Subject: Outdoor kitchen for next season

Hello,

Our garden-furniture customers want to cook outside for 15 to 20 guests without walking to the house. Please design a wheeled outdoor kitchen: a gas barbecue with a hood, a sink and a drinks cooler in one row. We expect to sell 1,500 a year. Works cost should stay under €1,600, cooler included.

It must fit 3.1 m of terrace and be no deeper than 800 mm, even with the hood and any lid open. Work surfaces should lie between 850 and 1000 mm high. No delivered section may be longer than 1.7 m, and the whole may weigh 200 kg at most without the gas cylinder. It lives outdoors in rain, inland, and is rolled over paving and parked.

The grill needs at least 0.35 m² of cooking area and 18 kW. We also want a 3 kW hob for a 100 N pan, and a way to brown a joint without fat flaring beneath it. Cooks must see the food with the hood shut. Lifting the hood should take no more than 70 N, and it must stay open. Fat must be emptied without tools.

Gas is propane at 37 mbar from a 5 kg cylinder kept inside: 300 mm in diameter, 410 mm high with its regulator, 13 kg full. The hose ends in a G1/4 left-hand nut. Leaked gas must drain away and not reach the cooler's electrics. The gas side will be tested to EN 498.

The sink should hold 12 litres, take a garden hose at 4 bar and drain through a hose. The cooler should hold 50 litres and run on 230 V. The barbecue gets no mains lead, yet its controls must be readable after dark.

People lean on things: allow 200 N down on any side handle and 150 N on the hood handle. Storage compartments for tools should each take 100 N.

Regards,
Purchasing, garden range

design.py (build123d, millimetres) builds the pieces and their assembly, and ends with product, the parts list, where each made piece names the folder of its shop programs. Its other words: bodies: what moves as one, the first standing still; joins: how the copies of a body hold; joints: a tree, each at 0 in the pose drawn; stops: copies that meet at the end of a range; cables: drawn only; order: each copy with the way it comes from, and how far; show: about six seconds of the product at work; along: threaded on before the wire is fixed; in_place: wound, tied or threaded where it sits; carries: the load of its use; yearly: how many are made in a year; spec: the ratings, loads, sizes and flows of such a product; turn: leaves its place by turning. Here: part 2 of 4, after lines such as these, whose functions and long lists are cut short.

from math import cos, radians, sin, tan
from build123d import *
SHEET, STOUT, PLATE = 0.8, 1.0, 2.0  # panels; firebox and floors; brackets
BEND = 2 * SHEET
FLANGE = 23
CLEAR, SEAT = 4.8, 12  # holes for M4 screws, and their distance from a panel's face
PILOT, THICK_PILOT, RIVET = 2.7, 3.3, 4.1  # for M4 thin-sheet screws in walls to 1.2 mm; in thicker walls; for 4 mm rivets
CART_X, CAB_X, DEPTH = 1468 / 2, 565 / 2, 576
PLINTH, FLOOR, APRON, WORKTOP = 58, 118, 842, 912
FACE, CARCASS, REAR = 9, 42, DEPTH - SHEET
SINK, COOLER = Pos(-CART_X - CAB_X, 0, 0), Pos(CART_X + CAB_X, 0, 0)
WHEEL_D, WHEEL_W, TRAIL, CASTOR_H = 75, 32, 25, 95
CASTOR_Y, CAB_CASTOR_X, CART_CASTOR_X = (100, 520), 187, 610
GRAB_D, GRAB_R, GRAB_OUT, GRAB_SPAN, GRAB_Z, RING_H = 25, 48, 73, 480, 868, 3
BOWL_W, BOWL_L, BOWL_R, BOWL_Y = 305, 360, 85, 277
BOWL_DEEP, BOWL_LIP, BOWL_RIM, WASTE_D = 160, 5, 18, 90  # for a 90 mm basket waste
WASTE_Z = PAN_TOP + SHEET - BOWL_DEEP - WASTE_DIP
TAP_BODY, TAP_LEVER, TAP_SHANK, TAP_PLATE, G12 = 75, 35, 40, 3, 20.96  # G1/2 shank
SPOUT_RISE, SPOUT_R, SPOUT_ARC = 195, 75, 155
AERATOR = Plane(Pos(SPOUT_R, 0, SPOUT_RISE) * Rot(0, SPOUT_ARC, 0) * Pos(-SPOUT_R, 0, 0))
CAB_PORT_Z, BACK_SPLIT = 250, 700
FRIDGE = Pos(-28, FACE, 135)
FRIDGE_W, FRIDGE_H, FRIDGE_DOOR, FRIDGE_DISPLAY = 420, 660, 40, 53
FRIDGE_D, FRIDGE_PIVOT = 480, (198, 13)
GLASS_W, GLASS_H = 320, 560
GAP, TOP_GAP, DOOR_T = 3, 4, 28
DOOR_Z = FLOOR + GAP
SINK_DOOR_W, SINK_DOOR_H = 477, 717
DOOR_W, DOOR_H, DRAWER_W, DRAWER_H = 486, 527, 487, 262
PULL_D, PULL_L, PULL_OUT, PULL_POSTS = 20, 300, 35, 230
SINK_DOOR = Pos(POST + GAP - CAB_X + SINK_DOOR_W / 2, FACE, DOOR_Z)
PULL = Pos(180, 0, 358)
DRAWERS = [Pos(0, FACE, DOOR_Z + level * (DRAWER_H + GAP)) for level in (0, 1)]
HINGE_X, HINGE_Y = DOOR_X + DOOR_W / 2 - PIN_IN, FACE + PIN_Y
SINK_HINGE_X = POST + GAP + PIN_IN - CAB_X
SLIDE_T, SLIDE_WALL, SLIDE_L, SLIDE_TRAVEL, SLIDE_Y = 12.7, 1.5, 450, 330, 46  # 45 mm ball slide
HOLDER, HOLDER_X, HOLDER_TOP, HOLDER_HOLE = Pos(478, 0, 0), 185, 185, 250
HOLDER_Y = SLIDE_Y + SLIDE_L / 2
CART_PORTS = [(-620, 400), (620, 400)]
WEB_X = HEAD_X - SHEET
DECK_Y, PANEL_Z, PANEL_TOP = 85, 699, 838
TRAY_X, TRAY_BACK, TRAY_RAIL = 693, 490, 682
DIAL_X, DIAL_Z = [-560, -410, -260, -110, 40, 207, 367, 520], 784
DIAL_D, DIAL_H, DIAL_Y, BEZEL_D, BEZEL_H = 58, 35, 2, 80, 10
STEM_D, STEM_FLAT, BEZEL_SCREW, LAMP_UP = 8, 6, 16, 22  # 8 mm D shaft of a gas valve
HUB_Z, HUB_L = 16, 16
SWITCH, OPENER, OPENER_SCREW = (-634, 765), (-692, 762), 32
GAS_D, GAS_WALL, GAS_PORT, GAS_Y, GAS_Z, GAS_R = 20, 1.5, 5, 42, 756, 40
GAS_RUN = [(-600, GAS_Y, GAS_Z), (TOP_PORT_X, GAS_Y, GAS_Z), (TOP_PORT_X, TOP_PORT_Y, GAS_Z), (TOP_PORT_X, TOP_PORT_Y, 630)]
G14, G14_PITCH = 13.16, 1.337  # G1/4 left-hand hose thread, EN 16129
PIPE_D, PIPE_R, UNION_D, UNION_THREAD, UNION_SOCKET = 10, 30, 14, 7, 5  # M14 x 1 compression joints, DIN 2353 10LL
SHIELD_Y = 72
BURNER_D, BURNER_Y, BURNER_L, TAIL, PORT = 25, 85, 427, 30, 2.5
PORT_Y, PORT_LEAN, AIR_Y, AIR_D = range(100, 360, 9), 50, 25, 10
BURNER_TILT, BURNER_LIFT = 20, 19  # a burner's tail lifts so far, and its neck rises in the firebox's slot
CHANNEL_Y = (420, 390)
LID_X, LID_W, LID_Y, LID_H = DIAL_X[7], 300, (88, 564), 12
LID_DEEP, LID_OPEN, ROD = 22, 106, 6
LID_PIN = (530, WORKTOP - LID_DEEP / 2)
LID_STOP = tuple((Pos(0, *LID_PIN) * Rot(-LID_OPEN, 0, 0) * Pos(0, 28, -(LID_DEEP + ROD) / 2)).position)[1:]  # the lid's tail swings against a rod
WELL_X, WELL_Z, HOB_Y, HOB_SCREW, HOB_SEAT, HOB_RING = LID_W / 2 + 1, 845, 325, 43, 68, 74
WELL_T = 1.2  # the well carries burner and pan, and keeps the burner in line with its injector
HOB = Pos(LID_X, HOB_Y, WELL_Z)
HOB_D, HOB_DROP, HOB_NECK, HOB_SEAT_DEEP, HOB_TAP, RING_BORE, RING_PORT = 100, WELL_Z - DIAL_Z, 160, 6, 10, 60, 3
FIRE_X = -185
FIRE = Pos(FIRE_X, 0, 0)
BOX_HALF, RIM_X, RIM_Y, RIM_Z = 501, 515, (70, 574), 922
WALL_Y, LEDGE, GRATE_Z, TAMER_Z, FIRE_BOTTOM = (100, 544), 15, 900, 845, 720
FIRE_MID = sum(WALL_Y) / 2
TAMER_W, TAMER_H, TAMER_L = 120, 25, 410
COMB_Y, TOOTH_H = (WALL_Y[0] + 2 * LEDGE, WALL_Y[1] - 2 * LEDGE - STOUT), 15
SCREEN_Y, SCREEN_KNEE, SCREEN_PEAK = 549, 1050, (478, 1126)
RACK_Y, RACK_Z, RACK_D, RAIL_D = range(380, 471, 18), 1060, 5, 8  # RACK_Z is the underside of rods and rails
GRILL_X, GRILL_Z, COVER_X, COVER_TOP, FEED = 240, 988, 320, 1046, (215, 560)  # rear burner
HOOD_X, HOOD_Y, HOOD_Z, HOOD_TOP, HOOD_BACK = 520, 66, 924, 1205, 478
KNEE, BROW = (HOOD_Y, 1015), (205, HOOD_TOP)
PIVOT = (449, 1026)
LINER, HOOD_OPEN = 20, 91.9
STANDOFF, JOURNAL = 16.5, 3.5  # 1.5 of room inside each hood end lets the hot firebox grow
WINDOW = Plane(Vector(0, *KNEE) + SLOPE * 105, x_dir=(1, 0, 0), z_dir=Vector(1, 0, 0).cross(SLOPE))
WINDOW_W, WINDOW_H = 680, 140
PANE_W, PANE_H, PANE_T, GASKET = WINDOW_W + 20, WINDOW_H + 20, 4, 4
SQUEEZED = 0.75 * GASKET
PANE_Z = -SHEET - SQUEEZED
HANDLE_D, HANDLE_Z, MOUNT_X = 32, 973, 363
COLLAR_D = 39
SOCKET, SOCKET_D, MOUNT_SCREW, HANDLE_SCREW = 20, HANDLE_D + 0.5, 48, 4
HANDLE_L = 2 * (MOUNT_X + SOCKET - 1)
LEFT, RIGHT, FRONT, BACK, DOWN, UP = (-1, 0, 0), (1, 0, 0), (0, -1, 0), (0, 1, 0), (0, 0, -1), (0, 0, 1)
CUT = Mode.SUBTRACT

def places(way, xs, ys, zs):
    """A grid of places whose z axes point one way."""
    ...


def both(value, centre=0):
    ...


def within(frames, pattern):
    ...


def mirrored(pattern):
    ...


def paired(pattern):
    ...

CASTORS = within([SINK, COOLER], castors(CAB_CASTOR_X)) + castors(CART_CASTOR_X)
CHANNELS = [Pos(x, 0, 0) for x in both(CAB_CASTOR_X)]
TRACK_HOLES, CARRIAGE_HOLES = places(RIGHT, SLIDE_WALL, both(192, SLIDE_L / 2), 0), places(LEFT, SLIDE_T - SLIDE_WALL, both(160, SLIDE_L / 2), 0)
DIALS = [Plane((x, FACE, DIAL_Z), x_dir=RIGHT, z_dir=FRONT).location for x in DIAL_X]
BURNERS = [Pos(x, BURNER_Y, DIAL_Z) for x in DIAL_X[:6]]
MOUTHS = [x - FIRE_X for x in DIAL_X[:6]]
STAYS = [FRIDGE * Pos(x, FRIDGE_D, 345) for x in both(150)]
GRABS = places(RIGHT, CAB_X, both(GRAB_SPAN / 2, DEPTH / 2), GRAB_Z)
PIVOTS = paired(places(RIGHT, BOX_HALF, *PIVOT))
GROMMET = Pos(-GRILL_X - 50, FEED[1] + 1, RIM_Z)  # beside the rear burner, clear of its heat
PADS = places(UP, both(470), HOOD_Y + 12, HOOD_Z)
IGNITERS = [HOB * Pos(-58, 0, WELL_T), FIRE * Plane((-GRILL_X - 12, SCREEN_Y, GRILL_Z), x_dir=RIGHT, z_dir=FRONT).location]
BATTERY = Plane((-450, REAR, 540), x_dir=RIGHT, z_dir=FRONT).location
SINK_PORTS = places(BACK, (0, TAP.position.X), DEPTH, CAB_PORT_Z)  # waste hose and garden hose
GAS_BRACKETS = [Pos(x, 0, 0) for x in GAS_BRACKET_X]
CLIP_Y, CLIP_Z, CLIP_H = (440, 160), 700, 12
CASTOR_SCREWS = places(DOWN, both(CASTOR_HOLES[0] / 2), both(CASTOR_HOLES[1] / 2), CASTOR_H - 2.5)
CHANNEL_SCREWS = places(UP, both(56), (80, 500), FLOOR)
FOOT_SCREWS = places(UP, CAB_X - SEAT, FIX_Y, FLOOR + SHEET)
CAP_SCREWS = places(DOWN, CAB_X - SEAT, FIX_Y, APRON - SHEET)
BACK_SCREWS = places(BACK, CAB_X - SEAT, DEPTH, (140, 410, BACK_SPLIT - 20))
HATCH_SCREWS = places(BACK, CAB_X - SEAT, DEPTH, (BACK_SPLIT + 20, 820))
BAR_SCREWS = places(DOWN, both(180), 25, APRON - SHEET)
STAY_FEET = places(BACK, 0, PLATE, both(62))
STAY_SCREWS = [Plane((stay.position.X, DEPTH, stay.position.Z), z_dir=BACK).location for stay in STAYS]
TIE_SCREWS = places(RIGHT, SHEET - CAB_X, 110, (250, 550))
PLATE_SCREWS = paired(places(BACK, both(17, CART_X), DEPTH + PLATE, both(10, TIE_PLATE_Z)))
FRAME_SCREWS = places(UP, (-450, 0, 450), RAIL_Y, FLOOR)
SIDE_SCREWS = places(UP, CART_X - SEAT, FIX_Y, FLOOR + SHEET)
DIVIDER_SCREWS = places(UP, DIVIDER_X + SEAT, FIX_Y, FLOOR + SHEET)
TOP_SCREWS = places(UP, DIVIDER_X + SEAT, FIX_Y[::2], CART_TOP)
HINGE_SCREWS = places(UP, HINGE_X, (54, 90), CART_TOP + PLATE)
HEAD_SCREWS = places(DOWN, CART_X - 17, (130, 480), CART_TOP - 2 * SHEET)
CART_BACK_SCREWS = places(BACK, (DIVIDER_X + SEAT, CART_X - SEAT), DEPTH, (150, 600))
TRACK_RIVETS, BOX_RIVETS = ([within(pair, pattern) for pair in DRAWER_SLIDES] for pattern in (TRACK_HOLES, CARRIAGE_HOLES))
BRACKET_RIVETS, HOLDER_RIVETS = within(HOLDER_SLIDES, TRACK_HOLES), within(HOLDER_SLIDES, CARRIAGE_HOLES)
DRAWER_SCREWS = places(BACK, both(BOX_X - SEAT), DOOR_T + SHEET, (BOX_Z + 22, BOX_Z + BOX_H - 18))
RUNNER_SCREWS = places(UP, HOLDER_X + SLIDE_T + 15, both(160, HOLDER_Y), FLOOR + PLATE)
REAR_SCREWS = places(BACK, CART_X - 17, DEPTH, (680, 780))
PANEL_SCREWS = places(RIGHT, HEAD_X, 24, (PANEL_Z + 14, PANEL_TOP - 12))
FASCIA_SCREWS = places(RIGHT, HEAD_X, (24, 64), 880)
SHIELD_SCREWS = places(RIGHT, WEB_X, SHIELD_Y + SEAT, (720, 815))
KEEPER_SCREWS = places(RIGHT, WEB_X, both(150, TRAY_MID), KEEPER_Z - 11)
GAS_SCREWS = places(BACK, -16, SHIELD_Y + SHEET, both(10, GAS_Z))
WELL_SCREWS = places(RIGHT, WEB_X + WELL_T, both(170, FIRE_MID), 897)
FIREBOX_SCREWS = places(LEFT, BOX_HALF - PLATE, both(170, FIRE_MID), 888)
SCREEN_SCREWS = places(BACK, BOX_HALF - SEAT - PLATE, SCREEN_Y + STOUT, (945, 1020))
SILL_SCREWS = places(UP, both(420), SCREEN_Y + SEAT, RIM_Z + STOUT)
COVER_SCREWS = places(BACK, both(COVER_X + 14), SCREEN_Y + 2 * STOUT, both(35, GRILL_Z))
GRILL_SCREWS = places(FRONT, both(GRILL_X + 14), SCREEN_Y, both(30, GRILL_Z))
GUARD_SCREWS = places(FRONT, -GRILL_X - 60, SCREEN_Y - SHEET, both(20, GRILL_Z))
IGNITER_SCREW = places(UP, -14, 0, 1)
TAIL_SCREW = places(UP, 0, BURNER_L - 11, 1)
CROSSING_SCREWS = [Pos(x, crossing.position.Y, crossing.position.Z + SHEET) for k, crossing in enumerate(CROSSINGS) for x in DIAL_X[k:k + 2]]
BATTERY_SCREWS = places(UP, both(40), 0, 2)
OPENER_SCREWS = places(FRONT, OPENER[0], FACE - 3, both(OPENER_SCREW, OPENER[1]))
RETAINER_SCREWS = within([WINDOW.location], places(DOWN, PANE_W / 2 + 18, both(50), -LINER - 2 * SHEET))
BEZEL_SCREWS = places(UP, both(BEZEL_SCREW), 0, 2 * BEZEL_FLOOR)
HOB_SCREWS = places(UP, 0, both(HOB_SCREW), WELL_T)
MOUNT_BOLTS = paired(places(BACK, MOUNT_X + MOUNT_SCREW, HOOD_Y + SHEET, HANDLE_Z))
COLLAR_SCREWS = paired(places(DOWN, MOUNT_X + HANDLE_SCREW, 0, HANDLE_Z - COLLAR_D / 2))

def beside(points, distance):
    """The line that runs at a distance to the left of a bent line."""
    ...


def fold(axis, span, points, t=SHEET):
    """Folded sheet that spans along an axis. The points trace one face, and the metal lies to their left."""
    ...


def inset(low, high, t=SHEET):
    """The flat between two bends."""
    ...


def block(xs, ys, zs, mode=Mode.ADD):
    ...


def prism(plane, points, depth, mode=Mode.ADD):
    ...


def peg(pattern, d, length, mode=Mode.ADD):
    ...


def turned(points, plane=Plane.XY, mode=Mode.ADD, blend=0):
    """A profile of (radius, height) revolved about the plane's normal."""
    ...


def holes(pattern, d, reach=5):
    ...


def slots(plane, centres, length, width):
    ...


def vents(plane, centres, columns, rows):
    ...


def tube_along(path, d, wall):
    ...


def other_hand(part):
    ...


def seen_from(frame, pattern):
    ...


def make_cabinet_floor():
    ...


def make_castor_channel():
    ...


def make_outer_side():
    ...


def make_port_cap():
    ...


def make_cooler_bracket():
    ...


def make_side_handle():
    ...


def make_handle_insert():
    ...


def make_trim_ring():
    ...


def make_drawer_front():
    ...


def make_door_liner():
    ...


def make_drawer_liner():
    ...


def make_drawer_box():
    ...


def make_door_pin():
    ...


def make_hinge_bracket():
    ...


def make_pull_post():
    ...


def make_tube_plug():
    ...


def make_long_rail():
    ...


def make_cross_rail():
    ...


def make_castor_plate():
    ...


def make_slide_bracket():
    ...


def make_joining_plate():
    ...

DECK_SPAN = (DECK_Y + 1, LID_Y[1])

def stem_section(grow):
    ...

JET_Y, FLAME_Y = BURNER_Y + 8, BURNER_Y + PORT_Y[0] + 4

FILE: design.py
UNION_Y, UNION_Z = SHIELD_Y - 3, 833  # the mouths of the rear valve, behind the control panel, and of the rear burner's tail, behind the rear panel

REAR_PIPE = [(DIAL_X[6], UNION_Y - UNION_SOCKET, DIAL_Z), (DIAL_X[6], FEED[1], DIAL_Z), (FIRE_X + FEED[0], FEED[1], DIAL_Z), (FIRE_X + FEED[0], FEED[1], UNION_Z + UNION_SOCKET)]
UNIONS = places(BACK, DIAL_X[6], UNION_Y - UNION_THREAD, DIAL_Z) + places(DOWN, FIRE_X + FEED[0], FEED[1], UNION_Z + UNION_THREAD)


def make_rear_burner_pipe():
    return make_hose(REAR_PIPE, PIPE_D, 1, PIPE_R)


def make_tube_burner():
    r, neck = BURNER_D / 2, BURNER_L - TAIL - 1.2 * BURNER_D
    wide = 3.14 * (BURNER_D - STOUT) / 2 + STOUT
    with BuildPart() as burner:
        for shrink, mode in ((0, Mode.ADD), (STOUT, CUT)):
            peg(places(BACK, 0, 0, 0), BURNER_D - 2 * shrink, neck, mode)
            with BuildSketch(Plane.XZ.offset(-neck)):
                Circle(r - shrink)
            with BuildSketch(Plane.XZ.offset(TAIL - BURNER_L)):
                Ellipse(wide / 2 - shrink, STOUT - 0.95 * shrink)
            loft(mode=mode)
        with BuildSketch(Plane.XZ.offset(TAIL - BURNER_L)):
            SlotOverall(wide, 2 * STOUT)
        extrude(amount=-TAIL)
        peg([Pos(0, y, 0) * Rot(0, lean, 0) for y in PORT_Y for lean in both(PORT_LEAN)], PORT, BURNER_D, CUT)
        peg(places(UP, 0, [y - BURNER_Y for y in CHANNEL_Y], 0), PILOT, BURNER_D, CUT)
        holes(places(RIGHT, 0, AIR_Y, 0), AIR_D, BURNER_D)  # air windows
        holes(TAIL_SCREW, CLEAR)
    return burner.part


def make_cross_channel(pitch=DIAL_X[1] - DIAL_X[0]):
    with BuildPart() as channel:
        block((-8, pitch + 8), inset(-10, 10), (0, SHEET))
        fold("x", (14, pitch - 14), [(10, -8), (10, SHEET), (-10, SHEET), (-10, -8)])
        holes(places(UP, (0, pitch), 0, 0), CLEAR)
    return channel.part


def make_long_channel():
    return make_cross_channel(DIAL_X[5] - DIAL_X[4])


def make_flame_tamer():
    foot = TAMER_W / 2 - 10
    with BuildPart() as tamer:
        fold("y", both(TAMER_L / 2), [(-TAMER_W / 2, 0), (-foot, 0), (0, TAMER_H), (foot, 0), (TAMER_W / 2, 0)])
        for side in both(1):
            flank = Plane((side * 0.7 * foot, 0, 0.3 * TAMER_H), x_dir=(foot, 0, -side * TAMER_H), z_dir=(side * TAMER_H, 0, foot))
            slots(flank, [(0, y) for y in range(-180, 181, 40)], 20, 6)
    return tamer.part


def make_tamer_comb():  # a tooth stands inside each tamer's ridge and centres it on its burner
    foot, tip = TAMER_W / 2 - 14, TAMER_W / 2 - 14 - 2 * TOOTH_H
    with BuildPart() as comb:
        block(both(BOX_HALF - 20), (0, STOUT), (TAMER_Z - 20, TAMER_Z))
        for x in MOUTHS:
            prism(Plane.XZ.offset(-STOUT), [(x - foot, TAMER_Z), (x + foot, TAMER_Z), (x + tip, TAMER_Z + TOOTH_H), (x - tip, TAMER_Z + TOOTH_H)], STOUT)
    return comb.part


def hob_shape(cup, ball, venturi):
    turned(cup)
    with Locations((0, 0, -HOB_DROP)):
        Sphere(ball)
    turned(venturi, Plane((0, 0, -HOB_DROP), z_dir=FRONT))


def hob_outside():
    with BuildPart() as body:
        hob_shape([(0, 0), (HOB_D / 2, 0), (HOB_D / 2, -12), (21, -55), (0, -55)], 23, [(0, 0), (17, 0), (13.5, 120), (20, 150), (20, HOB_NECK - 1), (0, HOB_NECK)])
        fillet(body.edges().filter_by_position(Axis.Z, *both(14, 3 - HOB_DROP)).filter_by_position(Axis.Y, -30, 30), 3)
    return body.part


def hob_passage():
    with BuildPart() as core:
        hob_shape([(0, 25), (31, 25), (31, -25), (15, -54), (0, -54)], 18, [(0, 0), (12.5, 0), (9, 120), (15, 152), (15, HOB_NECK + 25), (0, HOB_NECK + 25)])
    return core.part


def make_side_burner():
    outside, passage = hob_outside(), hob_passage()
    with BuildPart() as burner:
        add(outside)
        add(passage, mode=CUT)
        holes([Pos()], HOB_SEAT, HOB_SEAT_DEEP)
        holes(places(UP, 0, both(HOB_SCREW), 0), 4, HOB_TAP)
        holes(places(UP, 0, both(HOB_SCREW), 0), 3.3, HOB_TAP + 2)
    return burner.part


RING_PORTS = [Rot(0, 0, 10 * k) * Plane((HOB_RING / 2, 0, 10), z_dir=LEFT).location for k in range(36)]


def make_burner_ring():
    with BuildPart() as ring:
        turned([(RING_BORE / 2, -5), (HOB_SEAT / 2 - 0.15, -5), (HOB_SEAT / 2 - 0.15, 0), (HOB_RING / 2, 0), (HOB_RING / 2, 16), (RING_BORE / 2, 16)])
        peg(RING_PORTS, RING_PORT, 10, CUT)
    return ring.part


def make_burner_cap():
    r = RING_BORE / 2 - 0.15
    with BuildPart() as cap:
        turned([(0, -3), (r - 0.5, -3), (r, -2.5), (r, 0), (HOB_RING / 2, 0), (HOB_RING / 2, 3), (0, 3)])
    return cap.part


def make_burner_well():
    left, right = both(WELL_X, LID_X)
    lip, edge, bed, ledge = FIRE_X + BOX_HALF + STOUT, WEB_X + WELL_T, WELL_Z + WELL_T, WORKTOP - LID_H
    with BuildPart() as well:
        fold("y", DECK_SPAN, [(edge, 885), (edge, WORKTOP), (right, WORKTOP), (right, bed), (left, bed), (left, WORKTOP), (lip, WORKTOP), (lip, 875)], WELL_T)
        fold("x", both(WELL_X - WELL_T, LID_X), [(DECK_Y + 10, ledge), (DECK_Y - 7, ledge), (DECK_Y - 7, WELL_Z), (LID_Y[1] + 5, WELL_Z), (LID_Y[1] + 5, ledge - 5)], WELL_T)
        holes([HOB], HOB_RING + 2)
        holes(places(RIGHT, (left, right), range(HOB_Y - 175, HOB_Y + 126, 50), WELL_Z + 22), 20)  # air inlets
        holes(places(RIGHT, (lip, left, right), *LID_PIN) + places(RIGHT, (left, right), *LID_STOP), ROD + 0.2)
        holes(IGNITERS[:1], 8.5)
        holes(WELL_SCREWS + within([HOB], HOB_SCREWS), CLEAR)
        holes(within([FIRE], FIREBOX_SCREWS) + within(IGNITERS[:1], IGNITER_SCREW), PILOT)
    return well.part


def make_side_lid():
    x, low = LID_W / 2, WORKTOP - LID_H
    with BuildPart() as lid:
        fold("x", inset(-x, x), [(LID_Y[1], WORKTOP), (LID_Y[0], WORKTOP), (LID_Y[0], low)])
        fold("y", (LID_Y[0] + BEND, LID_Y[1]), [(x, low), (x, WORKTOP), (-x, WORKTOP), (-x, low)])
        for side in (-x, x - SHEET):
            prism(Plane.YZ.offset(side), [(LID_Y[0] + 15, low), (LID_Y[0] + 60, WORKTOP - LID_DEEP), (LID_Y[1], WORKTOP - LID_DEEP), (LID_Y[1], low)], SHEET)
        holes(places(UP, 0, LID_Y[0] + 22, WORKTOP), 25)
        holes(places(RIGHT, both(x), *LID_PIN), ROD + 0.4)
    return lid.part


RODS = {  # diameter and length
    "Grate rod": (ROD, WALL_Y[1] - WALL_Y[0] - 4), "Small grate bar": (ROD, 296), "Large grate bar": (ROD, 396), "Pan rod": (ROD, 260),
    "Rack rail": (RAIL_D, 2 * BOX_HALF + 22), "Rack rod": (RACK_D, 2 * BOX_HALF - 10), "Rack bar": (RACK_D, 100), "Lid rod": (ROD, LID_W + 10)}
PAN_LEG, PAN_SPAN, PAN_X = 48, 300, 95


def make_rod(name):
    d, length = RODS[name]
    with BuildPart() as rod:
        Cylinder(d / 2, length, rotation=(0, 90, 0))
    return rod.part


def make_pan_support():
    y = PAN_SPAN / 2
    with BuildPart() as support:
        with BuildLine() as path:
            FilletPolyline((0, -y, 0), (0, -y, PAN_LEG), (0, y, PAN_LEG), (0, y, 0), radius=2 * ROD)
        tube_along(path.wire(), ROD, 0)
    return support.part

def make_grate_bracket():  # it stiffens the well's floor from wall to wall; two legs of the pan grate drop through it
    y, top = PAN_SPAN / 2, 16
    with BuildPart() as bracket:
        fold("x", both(WELL_X - 4), [(y + 30, WELL_T + SHEET), (y + 12, WELL_T + SHEET), (y + 12, top), (y - 12, top)])
        holes(places(UP, both(PAN_X), y, top), ROD + 2)
    return bracket.part


# ---- Firebox
def firebox_wall(y, way, rim, below):
    """The front or back wall: rim, grate ledge, tamer ledge, and what lies below them."""
    steps = [(0, RIM_Z), (0, GRATE_Z), (1, GRATE_Z), (1, TAMER_Z), (2, TAMER_Z)]
    fold("x", both(RIM_X), [(rim, WORKTOP), (rim, RIM_Z), (y - way * 2 * STOUT, RIM_Z)][::-way], STOUT)
    fold("x", both(BOX_HALF), [(y - way * 10, RIM_Z), *[(y + way * k * LEDGE, z) for k, z in steps], *below][::-way], STOUT)

def make_firebox_front():
    y = WALL_Y[0] + 2 * LEDGE
    with BuildPart() as wall:
        firebox_wall(WALL_Y[0], 1, RIM_Y[0], [(y, FIRE_BOTTOM)])
        with BuildSketch(Plane.XZ.offset(-y)):  # each burner lies in an upright slot, and lifts out tail first
            with Locations(*[(x, DIAL_Z + BURNER_LIFT / 2) for x in MOUTHS]):
                SlotCenterToCenter(BURNER_LIFT, BURNER_D + 0.6, rotation=90)
        extrude(amount=3, both=True, mode=CUT)
        slots(Plane.XZ.offset(-y), [(x + 12, DIAL_Z) for x in MOUTHS], 26, 12)  # for the igniters' flame tubes
    return wall.part


def make_firebox_back():
    y, shelf = WALL_Y[1] - 2 * LEDGE, DIAL_Z - STOUT
    with BuildPart() as wall:
        firebox_wall(WALL_Y[1], -1, RIM_Y[1], [(y, shelf), (TRAY_BACK, shelf), (TRAY_BACK, FIRE_BOTTOM)])
        holes(SILL_SCREWS + seen_from(FIRE, within(BURNERS, TAIL_SCREW)), PILOT)
        holes(places(UP, *FEED, RIM_Z), UNION_D + 2)
        holes([GROMMET], 7)
    return wall.part


def make_firebox_side():
    with BuildPart() as wall:
        fold("y", both(WALL_Y[1] - FIRE_MID + 2 * STOUT, FIRE_MID), [(RIM_X, WORKTOP + 3), (RIM_X, RIM_Z), (BOX_HALF, RIM_Z), (BOX_HALF, FIRE_BOTTOM)], STOUT)  # a short lip clears the punch
        holes(FIREBOX_SCREWS, CLEAR)
    return wall.part


def make_right_windshield():
    x, back, toe = BOX_HALF - PLATE, SCREEN_Y - 2 * PLATE, WALL_Y[0] + LEDGE + 3
    heel = 2 * FIRE_MID - toe
    with BuildPart() as shield:
        with BuildSketch(Plane.YZ.offset(x)):
            Polygon((toe, 870), (heel, 870), (heel, RIM_Z + 2), (back, RIM_Z + 2), (back, SCREEN_KNEE), (SCREEN_PEAK[0], SCREEN_PEAK[1] - 3), (toe, 930), align=None)
            with Locations(*[(y, RACK_Z + 50) for y in (RACK_Y[0], RACK_Y[-1])]):  # rack locators
                Rectangle(RAIL_D + 1, 100, mode=CUT)
            with Locations((332, 1050)):  # rotisserie notch
                SlotOverall(44, 16, rotation=90, mode=CUT)
            with Locations((312, 964), (352, 964)):
                SlotOverall(22, 7, mode=CUT)
        extrude(amount=PLATE)
        fold("z", (RIM_Z + 2, SCREEN_KNEE - 5), [(BOX_HALF, heel), (BOX_HALF, SCREEN_Y), (BOX_HALF - FLANGE, SCREEN_Y)], PLATE)
        holes(PIVOTS, 8.7)  # for an M6 clinch nut
        holes(FIREBOX_SCREWS, CLEAR)
        holes(SCREEN_SCREWS, THICK_PILOT)
    return shield.part


def make_left_windshield():
    return other_hand(make_right_windshield())


def make_rear_windshield():
    with BuildPart() as shield:
        fold("x", both(BOX_HALF), [SCREEN_PEAK, (SCREEN_Y, SCREEN_KNEE), (SCREEN_Y, RIM_Z), (RIM_Y[1] - 3, RIM_Z)], STOUT)
        block(both(GRILL_X - 10), both(3, SCREEN_Y), both(32, GRILL_Z), CUT)
        for x in (FEED[0], GROMMET.position.X):
            block(both(10, x), (SCREEN_Y + 5, RIM_Y[1]), both(3, RIM_Z), CUT)
        holes(seen_from(FIRE, IGNITERS[1:]), 8.5)
        holes(paired(SCREEN_SCREWS) + SILL_SCREWS + GRILL_SCREWS, CLEAR)
        holes(COVER_SCREWS + GUARD_SCREWS + seen_from(FIRE, within(IGNITERS[1:], IGNITER_SCREW)), PILOT)
    return shield.part


def make_burner_cover():  # its top is the hood's stop
    front, back, low = SCREEN_Y + 2 * STOUT, 601, RIM_Z + 9
    with BuildPart() as cover:
        fold("z", (low, COVER_TOP - 2 * STOUT), [(COVER_X + 26, front), (COVER_X, front), (COVER_X, back), (-COVER_X, back), (-COVER_X, front), (-COVER_X - 26, front)], STOUT)
        fold("x", inset(-COVER_X, COVER_X, STOUT), [(back, low), (back, COVER_TOP), (front, COVER_TOP)], STOUT)
        vents(Plane.XZ.offset(-back), [(0, GRILL_Z)], 5, 4)
        holes(COVER_SCREWS, CLEAR)
    return cover.part


def make_igniter_cover():
    x = -GRILL_X - 48
    with BuildPart() as cover:
        fold("z", both(30, GRILL_Z), [(-GRILL_X - 3, SCREEN_Y - 24), (x, SCREEN_Y - 24), (x, SCREEN_Y), (x - 22, SCREEN_Y)])
        holes(GUARD_SCREWS, CLEAR)
    return cover.part


# ---- Hood
def window(width, height, depth):
    with Locations(WINDOW.offset(-depth)):
        Box(width, height, 6, mode=CUT)


def make_hood_skin():
    with BuildPart() as skin:
        fold("x", both(HOOD_X - STOUT), [(HOOD_BACK, HOOD_TOP - 20), (HOOD_BACK, HOOD_TOP), BROW, KNEE, (HOOD_Y, HOOD_Z), (HOOD_Y + 22, HOOD_Z)])
        window(WINDOW_W, WINDOW_H, 0)
        holes(MOUNT_BOLTS, 6.6)
        holes(PADS, 5)
    return skin.part


def make_hood_liner():  # its rear flange lands on the burner cover
    rear = PIVOT[0] - 25
    line = beside([(rear, HOOD_TOP), BROW, KNEE, (HOOD_Y, HOOD_Z + SHEET)], LINER)
    with BuildPart() as liner:
        fold("x", both(HOOD_X - STOUT), [(rear, PIVOT[1] + 125), *line])
        window(PANE_W + 8, PANE_H + 8, LINER)
        holes(within([Pos(0, LINER, 0)], MOUNT_BOLTS), 18)
        holes(paired(RETAINER_SCREWS), PILOT)
    return liner.part


def make_hood_end():
    corners = [((HOOD_BACK, 998), 25), ((410, 998), 25), ((322, 1068), 16), ((285, HOOD_Z), 15), (KNEE, BEND), (BROW, BEND), ((HOOD_BACK, HOOD_TOP), BEND), ((HOOD_Y, HOOD_Z), BEND)]
    with BuildPart() as end:
        with BuildSketch(Plane.YZ) as outline:
            Polygon(*[corners[k][0] for k in (0, 6, 5, 4, 7, 3, 2, 1)], align=None)
            for corner, radius in corners:
                fillet(outline.vertices().sort_by_distance(corner)[0], radius)
            with Locations(PIVOT):
                Circle(6.15, mode=CUT)
        extrude(amount=STOUT)
    return end.part


def make_pane():
    with BuildPart() as pane:
        block(both(PANE_W / 2), both(PANE_H / 2), (PANE_Z - PANE_T, PANE_Z))
        Hole(5)
    return pane.part


def make_pane_gasket():
    with BuildPart() as gasket:
        with BuildSketch():
            Rectangle(PANE_W, PANE_H)
            Rectangle(WINDOW_W + 2, WINDOW_H + 2, mode=CUT)
        extrude(amount=GASKET)
    return gasket.part


def make_pane_pad():
    with BuildPart() as pad:
        block((PANE_W / 2 - 14, PANE_W / 2 - 2), both(70), (0, GASKET))
    return pad.part


def make_pane_retainer():
    x, y, foot, toe = PANE_W / 2 + 2, PANE_H / 2 + 2, -LINER - SHEET, PANE_Z - PANE_T - SQUEEZED
    with BuildPart() as retainer:
        fold("y", both(70), [(x + 26, foot), (x, foot), (x, toe), (x - 17, toe)])
        fold("x", (x - 17, x - 3), [(-y, PANE_Z), (-y, toe - SHEET), (y, toe - SHEET), (y, PANE_Z)])  # the tabs keep the pane from sliding down
        holes(seen_from(WINDOW.location, RETAINER_SCREWS), CLEAR)
    return retainer.part


def mount_cores():  # the cored socket, and a hollow over the screw
    with BuildPart() as cores:
        with BuildSketch(Plane.YZ):
            Circle(HANDLE_D / 2 - 0.25)
        extrude(amount=50, taper=0.9)
        split(bisect_by=Plane((18.5, -25, 0), z_dir=(95, -58, 0)), keep=Keep.BOTTOM)
        with BuildSketch(Plane((MOUNT_SCREW, HOOD_Y, 13), x_dir=RIGHT, z_dir=FRONT)):
            SlotOverall(14, 7, rotation=90)
        extrude(amount=11, taper=3)
    return cores.part


def make_right_mount(machined=True):
    nose, lean, cores = 21, radians(3.5), mount_cores()
    flank = [(-nose * sin(lean), nose * cos(lean)), (HOOD_Y, nose / cos(lean) + HOOD_Y * tan(lean))]
    with BuildPart() as mount:
        with BuildSketch():
            with BuildLine():
                Polyline((8, 20), (8, -25), (22, -25), (80, 70), (27, 70))
                RadiusArc((27, 70), (8, 20), 55)
            make_face()
        extrude(amount=30, both=True, taper=1.5)
        with BuildSketch(Plane.YZ):
            with BuildLine():
                Polyline(*flank, *[(y, -z) for y, z in flank[::-1]])
                ThreePointArc(flank[0], (-nose, 0), (flank[0][0], -flank[0][1]))
            make_face()
        extrude(amount=90, mode=Mode.INTERSECT)
        fillet([e for e in mount.edges() if e.center().Y < HOOD_Y - 1 and e.bounding_box().size.Z > 0.01 and e.bounding_box().size.Y > 3], 2.8)
        peg(places(RIGHT, 0, 0, 0), COLLAR_D, 12)
        with BuildPart(mode=CUT):  # pocket under the arm
            with BuildSketch(Plane.XY.offset(-26)):
                with BuildLine():
                    Polyline((11, 19), (11, 4), (35.8, 4), (71.8, 63), (29.5, 63))
                    RadiusArc((29.5, 63), (11, 19), 58)
                make_face()
            extrude(amount=52, taper=1.5)
            split(bisect_by=Plane((0, 0, nose - 3), z_dir=(0, -sin(lean), cos(lean))), keep=Keep.BOTTOM)
            with BuildSketch(Plane((MOUNT_SCREW, HOOD_Y, 24))):
                Rectangle(13, 30)
            extrude(amount=-30, taper=1.5, mode=CUT)
        add(cores, mode=CUT)
        if machined:
            peg(places(RIGHT, 0, 0, 0), SOCKET_D, SOCKET, CUT)
            peg(places(DOWN, HANDLE_SCREW, 0, 0), CLEAR, COLLAR_D, CUT)
            peg(places(FRONT, MOUNT_SCREW, HOOD_Y, 0), 6, 16, CUT)
    return mount.part


def make_left_mount(machined=True):
    return other_hand(make_right_mount(machined))


def make_hood_handle():
    with BuildPart() as handle:
        Cylinder(HANDLE_D / 2, HANDLE_L)
        Hole(HANDLE_D / 2 - STOUT)
        peg(places(RIGHT, 0, 0, both(MOUNT_X + HANDLE_SCREW)), PILOT, HANDLE_D, CUT)  # a screw from below locks each end
    return handle.part


def make_pivot_bush():
    with BuildPart() as bush:
        turned([(3.3, 0), (5.5, 0), (6, 0.5), (6, JOURNAL), (18, JOURNAL), (18, JOURNAL + RING_H), (3.3, JOURNAL + RING_H)])
    return bush.part


def make_pivot_spacer():  # the bolt clamps bush, spacer and windshield into one
    with BuildPart() as spacer:
        turned([(3.3, 0), (15, 0), (15, STANDOFF), (3.3, STANDOFF)])
    return spacer.part


def make_backing_plate():  # spreads a handle's load to the folds of the skin
    with BuildPart() as plate:
        with BuildSketch():
            RectangleRounded(76, 46, 4)
            Circle(3.3, mode=CUT)
        extrude(amount=PLATE)
    return plate.part


# ---- Bought parts: their insides, and those within the cabinets
def make_screw(d, length, head, high, taper=0.5, lead=0.5):
    with BuildPart() as screw:
        turned([(0, -length), (d / 2 - taper, -length), (d / 2, lead - length), (d / 2, 0), (head / 2, 0), (head / 2, 0.4 * high), (0.3 * head, high), (0, high)])
    return screw.part


def make_nut(d, flats, high, shank=0):
    """A nut, or with a shank a hexagon bolt."""
    with BuildPart() as nut:
        with BuildSketch():
            RegularPolygon(flats / 2, 6, major_radius=False)
        extrude(amount=high)
        peg(places(DOWN, 0, 0, 0), d, shank) if shank else Hole(d / 2)
    return nut.part


def make_rivet(grip):
    with BuildPart() as rivet:
        turned([(0, -grip - 2.4), (2, -grip - 1.8), (3.5, -grip), (2, -grip), (2, 0), (3.5, 0), (2, 1.8), (0, 2.4)])
    return rivet.part


def make_washer(bore, outside, high):
    with BuildPart() as washer:
        turned([(bore / 2, 0), (outside / 2, 0), (outside / 2, high), (bore / 2, high)])
    return washer.part


def make_clinch_nut():
    with BuildPart() as nut:
        turned([(3, -0.9), (4.35, -0.9), (4.35, 0), (5.5, 0), (5.5, 4), (3, 4)])
    return nut.part


def make_foot():
    with BuildPart() as foot:
        turned([(0, RIM_Z - HOOD_Z), (5.5, RIM_Z - HOOD_Z), (6, 0), (2.5, 0), (2.5, SHEET), (3.2, SHEET), (1.5, 10), (0, 10)])
    return foot.part


def make_grommet(bore, hole, t):
    r = hole / 2
    with BuildPart() as grommet:
        turned([(bore / 2, -t - 2), (r + 0.5, -t - 2), (r + 1.5, -t), (r, -t), (r, 0), (r + 1.5, 0), (r + 1.5, 2), (bore / 2, 2)])
    return grommet.part


def make_cable_clip():
    r = CLEAR / 2
    with BuildPart() as clip:
        turned([(0, -3.5), (r - 1, -3.5), (r + 0.5, -SHEET), (r, -SHEET), (r, 0), (5, 0), (5, 1.5), (0, 1.5)])
        block(both(2), both(5.5), (1.5, CLIP_H + 5.5))
        holes(places(RIGHT, 0, 0, CLIP_H), 8)
    return clip.part


def make_fuse_holder():
    with BuildPart() as holder:
        turned([(0, -28), (5.5, -28), (7, -SHEET), (6.5, -SHEET), (6.5, 0), (8, 0), (8, 3), (6, 3), (6, 9), (0, 9)])
        peg(places(DOWN, both(3), 0, -28), 2, 6)
    return holder.part


def make_castor_top():
    with BuildPart() as top:
        block(both(35), both(29), (CASTOR_H - 2.5, CASTOR_H))
        peg(places(DOWN, 0, 0, CASTOR_H), 40, 12)
        holes(CASTOR_SCREWS, 5.5)
    return top.part


def make_castor_fork(braked):
    r, cheek = WHEEL_D / 2, WHEEL_W / 2 + 1
    with BuildPart() as castor:
        peg(places(DOWN, 0, 0, CASTOR_H - 3.5), 46, 13.5)
        peg(places(DOWN, 0, 0, CASTOR_H), 40.1, 12, CUT)
        for x in (-cheek - 2.5, cheek):
            prism(Plane.YZ.offset(x), [(-12, 80), (TRAIL - 10, r - 10), (TRAIL + 10, r - 10), (TRAIL + 14, r + 10), (TRAIL + 4, 80)], 2.5)
        peg(places(RIGHT, -cheek - 4, TRAIL, r), 8, 2 * cheek + 8)
        peg(paired(places(RIGHT, cheek + 2, TRAIL, r)), 14, 2.5)
        if braked:
            prism(Plane.YZ.offset(-12), [(15, 78), (50, 76), (72, 62), (74, 65), (52, 80), (15, 82)], 24)
    return castor.part


def make_wheel():
    with BuildPart() as wheel:
        Cylinder(WHEEL_D / 2, WHEEL_W)
        fillet(wheel.edges().filter_by(GeomType.CIRCLE), 5)
        for way in both(1):
            turned([(9, way * WHEEL_W / 2), (27, way * WHEEL_W / 2), (26, way * 10), (10, way * 10)], mode=CUT)
        Hole(4.1)
    return wheel.part


def make_slide_track():
    with BuildPart() as track:
        block((0, 10.5), (0, SLIDE_L), both(22.5))
        block((SLIDE_WALL, 9), (0, SLIDE_L - 2), both(20), CUT)
        block((9, 10.5), (0, SLIDE_L - 2), both(17), CUT)
        block((SLIDE_WALL, 6), (SLIDE_L - SLIDE_TRAVEL - 10, SLIDE_L - SLIDE_TRAVEL - 6), (10, 13.5))
        holes(TRACK_HOLES, RIVET, 2)
    return track.part


def make_slide_carriage():
    with BuildPart() as carriage:
        block((1.6, 8.9), (0, SLIDE_L - 2), both(19.95))
        block((8.9, SLIDE_T), (0, SLIDE_L - 2), both(16.8))
        block((0, SLIDE_T - SLIDE_WALL), (0, SLIDE_L - 6), both(14), CUT)
        block((0, SLIDE_T - SLIDE_WALL), (0, SLIDE_L), both(9), CUT)
        holes(CARRIAGE_HOLES, RIVET, 2)
    return carriage.part


def make_catch():
    with BuildPart() as catch:
        block(both(7), (FACE + DOOR_T - CARCASS, 0), both(21))
        block(both(5), (0, 14), both(18))
        for side in both(1):
            prism(Plane.YZ.offset(-3), [(SHEET, 17 * side), (SHEET, 18.6 * side), (8, 17 * side)], 6)
    return catch.part


VALVE_BACK, PLUG = -52, (-45, -10)
GROOVE = 0.6  # the plug's metering groove keeps the gas on between high and low
GAS_AT = (GAS_Z - DIAL_Z, FACE - GAS_Y)


def make_valve(nose_y, jet, igniter=False, union=False):
    tip = FACE - nose_y
    with BuildPart() as valve:
        block(both(22), both(8), (-6 - SHEET, -SHEET))
        block(both(10), (-20, 11), (VALVE_BACK, -6))
        block((10, 26), both(8), (VALVE_BACK + 2, -16))  # piezo hammer
        peg(places(RIGHT, -10, *GAS_AT), GAS_D + 8, 20)  # saddle and its clamp
        peg(places(UP, 0, 0, tip), 8, VALVE_BACK - tip)
        if union:
            peg(places(UP, 0, 0, tip), UNION_D, VALVE_BACK - tip)
            peg(places(UP, 0, 0, tip), PIPE_D, UNION_SOCKET, CUT)
        if igniter:  # flame tube, up to the first ports
            peg(places(DOWN, 20, 0, VALVE_BACK + 2), 5, FLAME_Y - FACE + VALVE_BACK + 2)
        else:  # terminal of the ignition lead
            peg(places(BACK, 20, 8, -40), 5, 8)
        peg(places(RIGHT, -10, *GAS_AT), GAS_D, 20, CUT)
        peg(places(BACK, 0, *GAS_AT), 4, -GAS_AT[0], CUT)
        turned([(0, tip), (jet / 2, tip), (jet / 2, tip + 2), (2.1, tip + 2), (2, PLUG[0]), (6, PLUG[0]), (6, PLUG[1]), (4.05, PLUG[1]), (4.05, 0), (0, 0)], mode=CUT)
        holes(places(UP, both(BEZEL_SCREW), 0, 0), 4, 8)
    return valve.part


def make_valve_plug():
    top = FACE - DIAL_Y + HUB_Z + HUB_L
    with BuildPart() as plug:
        turned([(2, PLUG[0]), (5.97, PLUG[0]), (5.97, PLUG[1]), (STEM_D / 2, PLUG[1]), (STEM_D / 2, top), (0, top), (0, GAS_AT[1] + 3), (2, GAS_AT[1] + 3)])
        block(both(5), (-5, STEM_D / 2 - STEM_FLAT), (top - 20, top), CUT)
        peg(places(LEFT, 0, 0, GAS_AT[1]), 3.5, 7, CUT)  # high flame, a quarter turn on
        prism(Plane.XY.offset(GAS_AT[1] - GROOVE / 2), [(-1, 6), (-5, 0), (-6, 0), (-6, 6)], GROOVE, CUT)  # tapers to low flame, half a turn on
    return plug.part


def make_dial_spring():
    with BuildPart() as spring:
        extrude(stem_section(0.6), 10)
        extrude(stem_section(-0.1), 10, mode=CUT)
        block(both(0.5), (0, STEM_D), both(HUB_L, HUB_Z), CUT)
    return spring.part


def make_lamp():
    with BuildPart() as lamp:
        turned([(0, -10), (4, -10), (4, -SHEET), (2.5, -SHEET), (2.5, 0), (2.8, 0), (2.3, 3), (1, 4.5), (0, 4.5)])
        peg(places(DOWN, both(2), 0, -10), 1, 5)
    return lamp.part


def make_switch():
    with BuildPart() as switch:
        turned([(0, -28), (9.5, -28), (9.5, 0), (13, 0), (13, 1), (10, 3), (7.1, 3), (7.1, -5), (0, -5)])
        peg(places(DOWN, both(4), 0, -28), 2, 6)
    return switch.part


def make_button():
    with BuildPart() as button:
        peg([Pos(0, 0, -3)], 14, 7)
    return button.part


CELLS = [Pos(x, 0, 9.15) * Rot(90 * way, 0, 0) * Pos(0, 0, -25.15) for x, way in zip((-22.5, -7.5, 7.5, 22.5), (1, -1, 1, -1))]


def make_battery_box():
    with BuildPart() as box:
        block(both(46), both(8), (0, 2))
        block(both(32), both(28), (0, 12))
        peg(CELLS, 14.6, 50.3, CUT)  # bays for AA cells, IEC R6
        peg(places(BACK, both(22), 28, 8), 2, 5)
        holes(BATTERY_SCREWS, CLEAR)
    return box.part


def make_cell():
    with BuildPart() as cell:
        turned([(0, 0), (7.15, 0), (7.15, 49.1), (2.55, 49.1), (2.55, 50.3), (0, 50.3)])
    return cell.part

def make_igniter(reach, hook=0):  # each tip stands 4 from earthed metal
    with BuildPart() as igniter:
        block((-20, 6), both(6), (0, 1))
        turned([(0, -24), (1, -24), (1, -18), (4, -18), (4, 6), (1, 6), (1, 11), (0, 11)])
        block((0, reach), both(0.9), (9, 10.8))
        block((reach - 1.8, reach), both(0.9), (9 - hook, 10.8))
        holes(IGNITER_SCREW, CLEAR)
    return igniter.part


def make_infrared_burner():
    front = SCREEN_Y + STOUT
    with BuildPart() as burner:
        block(both(GRILL_X), (front, 592), both(40, GRILL_Z))
        for z in both(30, GRILL_Z):
            block(both(GRILL_X + 24), (front, front + 4), both(10, z))
        block(both(GRILL_X - 10), (front, 590), both(32, GRILL_Z), CUT)
        tail = places(UP, *FEED, UNION_Z)
        peg(tail, PIPE_D, GRILL_Z - 40 - UNION_Z)
        peg(tail, UNION_D, 12)
        peg(tail, PIPE_D, UNION_SOCKET, CUT)
        peg(tail, 6, GRILL_Z - UNION_Z, CUT)
        holes(GRILL_SCREWS, 4)
    return burner.part

def make_plaque():
    with BuildPart() as plaque:
        block(both(GRILL_X - 10), (SCREEN_Y + STOUT, SCREEN_Y + 7), both(32, GRILL_Z))
        holes(places(FRONT, range(-210, 211, 30), SCREEN_Y, both(15, GRILL_Z)), 4, 8)
    return plaque.part


def make_hose(points, d, wall, radius):
    with BuildPart() as hose:
        with BuildLine() as path:
            FilletPolyline(*points, radius=radius)
        tube_along(path.wire(), d, wall)
    return hose.part


def make_hose_union():
    with BuildPart() as union:
        add(make_nut(G14, 17, 14))
        turned([(3, 12), (7, 12), (7, 16), (5, 16), (5, 35), (3, 35)])
    return union.part


def make_compression_nut():
    with BuildPart() as nut:
        add(make_nut(PIPE_D, 17, 12))
        peg([Pos()], UNION_D, UNION_THREAD + 1, CUT)
    return nut.part


def make_gas_cylinder():
    with BuildPart() as bottle:
        turned([(HOLDER_HOLE / 2 - 4, -35), (HOLDER_HOLE / 2 - 1, -35), (HOLDER_HOLE / 2 - 1, 0), (135, 0), (150, 30), (150, 220), (120, 270), (60, 295), (13.5, 300), (13.5, 340), (0, 340), (0, -10), (HOLDER_HOLE / 2 - 4, -10)])
    return bottle.part


def make_regulator():  # clips on a 27 mm cylinder valve
    with BuildPart() as regulator:
        turned([(13.5, -20), (22, -20), (22, 5), (38, 10), (38, 25), (20, 35), (0, 35), (0, 0), (13.5, 0)])
        peg(places(BACK, 0, 30, 17), 10, 35)
    return regulator.part


def make_thermometer():
    with BuildPart() as gauge:
        turned([(0, -60), (2, -60), (2, -15), (4, -15), (4, 0), (31, 0), (31, 7), (28, 12), (24, 12), (24, 9), (2.5, 9), (2.5, 11), (0, 11)])
        prism(Plane.XY.offset(9), [(1, -1), (-1, 1), (-15, -15)], 1.5)  # needle
    return gauge.part


def make_tap_body():
    with BuildPart() as tap:
        turned([(4, -TAP_SHANK), (G12 / 2, -TAP_SHANK), (G12 / 2, 0), (22, 0), (22, 4), (20, 6), (15, 6), (15, TAP_BODY), (9.05, TAP_BODY), (9.05, TAP_BODY - 15), (4, TAP_BODY - 15)])
        peg(places(RIGHT, 8, 0, TAP_LEVER), 27, 20)
        peg(places(RIGHT, -10, 0, TAP_LEVER), 16.1, 40, CUT)
    return tap.part


def make_tap_lever():
    with BuildPart() as lever:
        turned([(0, -10), (8, -10), (8, 28), (14, 28), (14, 46), (12, 48), (0, 48)], Plane.YZ)
        peg([Pos(38, 0, 10)], 8, 45)
        holes(places(BACK, 0, 0, 0), 8, 9)
    return lever.part


def make_tap_spout():
    with BuildPart() as spout:
        with BuildLine(Plane.XZ) as path:
            riser = Line((0, TAP_BODY - 15), (0, SPOUT_RISE))
            JernArc(riser @ 1, riser % 1, SPOUT_R, -SPOUT_ARC)
        tube_along(path.wire(), 18, 1.5)
        turned([(7.5, 0), (11.5, 0), (11.5, 20), (7.5, 20)], AERATOR)
    return spout.part


def make_hose_connector():  # G1/2 female to a garden hose plug
    with BuildPart() as connector:
        turned([(G12 / 2, 10), (15, 10), (15, -6), (8, -8), (8, -30), (4.5, -30), (4.5, 0), (G12 / 2, 0)])
    return connector.part


WASTE_THREAD, SEAL = WASTE_D - 2, 1.6


def make_strainer():
    r = WASTE_THREAD / 2
    with BuildPart() as strainer:
        turned([(0, -24), (r, -24), (r, 0), (57, 0), (56, 1.2), (r - 6, 1.2), (r - 8, -22), (0, -22)])
        with Locations((0, 0, -23)), PolarLocations(26, 10):
            Cylinder(5, 4, mode=CUT)
    return strainer.part


def make_stopper():  # lies on the strainer's rim
    with BuildPart() as stopper:
        turned([(0, -4), (36.5, -4), (37, 0), (50, 0), (49, 3), (8, 3), (6, 15), (0, 15)])
    return stopper.part


def make_drain_funnel():
    r = WASTE_THREAD / 2
    with BuildPart() as funnel:
        turned([(r, 0), (57, 0), (57, -4), (r + 3, -4), (r + 3, -50), (16, -70), (16, -100), (13.5, -100), (13.5, -68), (r, -48)])
    return funnel.part


def make_cooler():
    x, front = FRIDGE_W / 2, FRIDGE_DOOR + 3
    with BuildPart() as cooler:
        block(both(x), (front, FRIDGE_D), (0, FRIDGE_H))
        block(both(x - 28), (FRIDGE_DOOR, front), (25, FRIDGE_H - 25))
        block(both(x - 40), (FRIDGE_DOOR, FRIDGE_D - 100), (40, FRIDGE_H - 40), CUT)
        for z in (190, 330, 470):  # shelves
            block(both(x - 40), (front + 20, FRIDGE_D - 100), (z, z + 6))
        block((x - 45, x - 2), (2, 70), (FRIDGE_H + 0.5, FRIDGE_H + 15))
        block((x - 30, x - 2), (front, 70), (-4, FRIDGE_H + 1))
        block((x - 30, x - 2), (4, 70), (-4, 0))
        peg(places(UP, *FRIDGE_PIVOT, (-1, FRIDGE_H - 9)), 8, 10)
        peg(places(DOWN, both(185), (110, 440), 0), 30, FRIDGE.position.Z - FLOOR)
        holes(seen_from(FRIDGE, within(STAYS, STAY_FEET)), 4, 12)
    return cooler.part


def make_cooler_door():
    x, middle = FRIDGE_W / 2, FRIDGE_H / 2
    with BuildPart() as door:
        block(both(x), (0, FRIDGE_DOOR), (0, FRIDGE_H))
        block(both(GLASS_W / 2), (0, FRIDGE_DOOR), both(GLASS_H / 2, middle), CUT)
        chamfer(door.faces().sort_by(Axis.Y)[0].inner_wires()[0].edges(), 10)
        with Locations(*[Pos(side * (x - 20), 0, middle + way * (middle - 20)) * Rot(0, -45 * side * way, 0) for side in both(1) for way in both(1)]):
            Box(75, 4, 1.2, mode=CUT)  # mitres
        peg([Pos(17 - x, -24, 108)], PULL_D, 450)
        peg(places(FRONT, 17 - x, 0, both(200, 333)), 14, 24)
        holes(places(UP, *FRIDGE_PIVOT, (0, FRIDGE_H)), 8.1, 10)
    return door.part


def make_cooler_glass():
    with BuildPart() as glass:
        block(both(GLASS_W / 2), (10, 30), ((FRIDGE_H - GLASS_H) / 2, (FRIDGE_H + GLASS_H) / 2 - FRIDGE_DISPLAY))
    return glass.part


def make_cooler_display():
    top = (FRIDGE_H + GLASS_H) / 2
    with BuildPart() as display:
        block(both(GLASS_W / 2), (10, 30), (top - FRIDGE_DISPLAY, top))
        for x in (-95, -73, 42):  # digit windows
            block(both(8, x), (10, 13), both(11, top - 24), CUT)
        peg(places(FRONT, (-45, -12, 12, 70), 10, top - 26), 14, 2)  # keys
    return display.part


def make_mains_plug():
    with BuildPart() as plug:
        turned([(0, 0), (18, 0), (18, 22), (7, 38), (5, 55), (0, 55)])
        peg(places(DOWN, both(9.5), 0, 0), 4.8, 19)
    return plug.part


# ---- Where the small pieces sit
HANDLES = [SINK * Pos(-CAB_X - RING_H, DEPTH / 2, GRAB_Z) * Rot(0, 0, 180), COOLER * Pos(CAB_X + RING_H, DEPTH / 2, GRAB_Z)]
RINGS = within([SINK], mirrored(GRABS)) + within([COOLER], GRABS)
PORTS = within([SINK], SINK_PORTS) + within([COOLER], SINK_PORTS[:1]) + [place for x, z in CART_PORTS for place in places(BACK, x, DEPTH, z)]
PINS = places(UP, both(HINGE_X), HINGE_Y, (FLOOR, DOOR_Z + DOOR_H)) + within([SINK], places(UP, SINK_HINGE_X, HINGE_Y, (FLOOR, DOOR_Z + SINK_DOOR_H)))
BAR = SINK * SINK_DOOR * PULL * Pos(0, -PULL_OUT, 0)
WASTE = SINK * Pos(0, BOWL_Y, WASTE_Z)
FUNNEL = WASTE * Pos(0, 0, -SHEET - SEAL)
BOTTLE = HOLDER * Pos(0, HOLDER_Y, HOLDER_TOP)
INLET = Plane(GAS_RUN[-1], z_dir=DOWN).location
PANE = FIRE * WINDOW.location
BACKINGS = [*[FIRE * Plane(bolt.position, x_dir=UP, z_dir=BACK).location for bolt in MOUNT_BOLTS],
            *[Plane(ring.origin - ring.z_dir * SHEET, x_dir=BACK, z_dir=-ring.z_dir).location for ring in map(Plane, RINGS)]]
HALF_TURN = Rot(0, 0, 180)
FRONT_CASTORS, REAR_CASTORS = ([place for place in CASTORS if place.position.Y == y] for y in CASTOR_Y)
AXLE = Pos(0, TRAIL, WHEEL_D / 2) * Rot(0, 90, 0)
SWITCH_AT = Plane((SWITCH[0], FACE, SWITCH[1]), x_dir=RIGHT, z_dir=FRONT).location
LAMPS = within(DIALS, [Pos(0, LAMP_UP)])
MAINS = COOLER * Plane((-90, DEPTH, 18), z_dir=RIGHT).location
PAN_Z = WELL_Z + WELL_T + PAN_LEG + ROD
DRAIN_HOSE = [(0, BOWL_Y, WASTE_Z - 78), (0, BOWL_Y, CAB_PORT_Z), (0, DEPTH + 20, CAB_PORT_Z)]


def cabinet_screws(cabinet, pattern):
    return within([cabinet], paired(pattern))


FIXINGS = {  # each kind of screw and rivet, by the joints that it makes
    "Screw": {
        "frame": FRAME_SCREWS, "cart sides": paired(SIDE_SCREWS), "dividers": paired(DIVIDER_SCREWS), "slide brackets": within([HOLDER], paired(RUNNER_SCREWS)),
        "lower front": within(DRAWERS[:1], DRAWER_SCREWS), "upper front": within(DRAWERS[1:], DRAWER_SCREWS), "cart top": paired(TOP_SCREWS),
        "hinges": paired(HINGE_SCREWS), "battery": within([BATTERY], BATTERY_SCREWS), "cart back": paired(CART_BACK_SCREWS), "head sides": paired(HEAD_SCREWS),
        "rear panel": paired(REAR_SCREWS), "heat shield": paired(SHIELD_SCREWS), "control panel": paired(PANEL_SCREWS), "fascia": paired(FASCIA_SCREWS),
        "opener": OPENER_SCREWS, "tails": within(BURNERS, TAIL_SCREW), "crossings": CROSSING_SCREWS, "well": WELL_SCREWS,
        "side igniter": within(IGNITERS[:1], IGNITER_SCREW), "rear igniter": within(IGNITERS[1:], IGNITER_SCREW), "firebox": within([FIRE], paired(FIREBOX_SCREWS)),
        "windshield": within([FIRE], paired(SCREEN_SCREWS) + SILL_SCREWS), "covers": within([FIRE], COVER_SCREWS + GUARD_SCREWS),
        "retainers": within([FIRE], paired(RETAINER_SCREWS)), "collars": within([FIRE], COLLAR_SCREWS),
        "keepers": paired(KEEPER_SCREWS), "manifold": within(GAS_BRACKETS, GAS_SCREWS),
        **{f"{name} {joint}": cabinet_screws(cabinet, pattern) for name, cabinet in (("sink", SINK), ("cooler", COOLER))
           for joint, pattern in (("channels", within(CHANNELS[1:], CHANNEL_SCREWS)), ("sides", FOOT_SCREWS), ("top", CAP_SCREWS))},
        "sink back": cabinet_screws(SINK, BACK_SCREWS), "sink hatch": cabinet_screws(SINK, HATCH_SCREWS), "cooler back": cabinet_screws(COOLER, BACK_SCREWS + HATCH_SCREWS[1:]),
        "front bar": within([COOLER], BAR_SCREWS), "brackets": within([COOLER], STAY_SCREWS), "modules": paired(within([COOLER], TIE_SCREWS)), "joining plates": PLATE_SCREWS},
    "Machine screw": {
        "bezels": within(DIALS, BEZEL_SCREWS), "side burner": within([HOB], HOB_SCREWS),
        "infrared": within([FIRE], GRILL_SCREWS), "bracket feet": within([COOLER], within(STAYS, STAY_FEET))},
    "Short rivet": {"lower tracks": TRACK_RIVETS[0], "upper tracks": TRACK_RIVETS[1], "lower box": BOX_RIVETS[0], "upper box": BOX_RIVETS[1]},
    "Long rivet": {"holder tracks": within([HOLDER], BRACKET_RIVETS), "holder": within([HOLDER], HOLDER_RIVETS)}}
SCREWS = {kind: [(joint, place) for joint, pattern in joints.items() for place in pattern] for kind, joints in FIXINGS.items()}

if __name__ == "__main__":
    floor, channel, outer, handle, insert, ring = make_cabinet_floor(), make_castor_channel(), make_outer_side(), make_side_handle(), make_handle_insert(), make_trim_ring()
    cap, stay, pin, hinge, post, plug = make_port_cap(), make_cooler_bracket(), make_door_pin(), make_hinge_bracket(), make_pull_post(), make_tube_plug()
    long_rail, cross_rail, castor_plate, bracket, tie = make_long_rail(), make_cross_rail(), make_castor_plate(), make_slide_bracket(), make_joining_plate()
    door_liner, drawer_front, drawer_liner, drawer_box = make_door_liner(), make_drawer_front(), make_drawer_liner(), make_drawer_box()
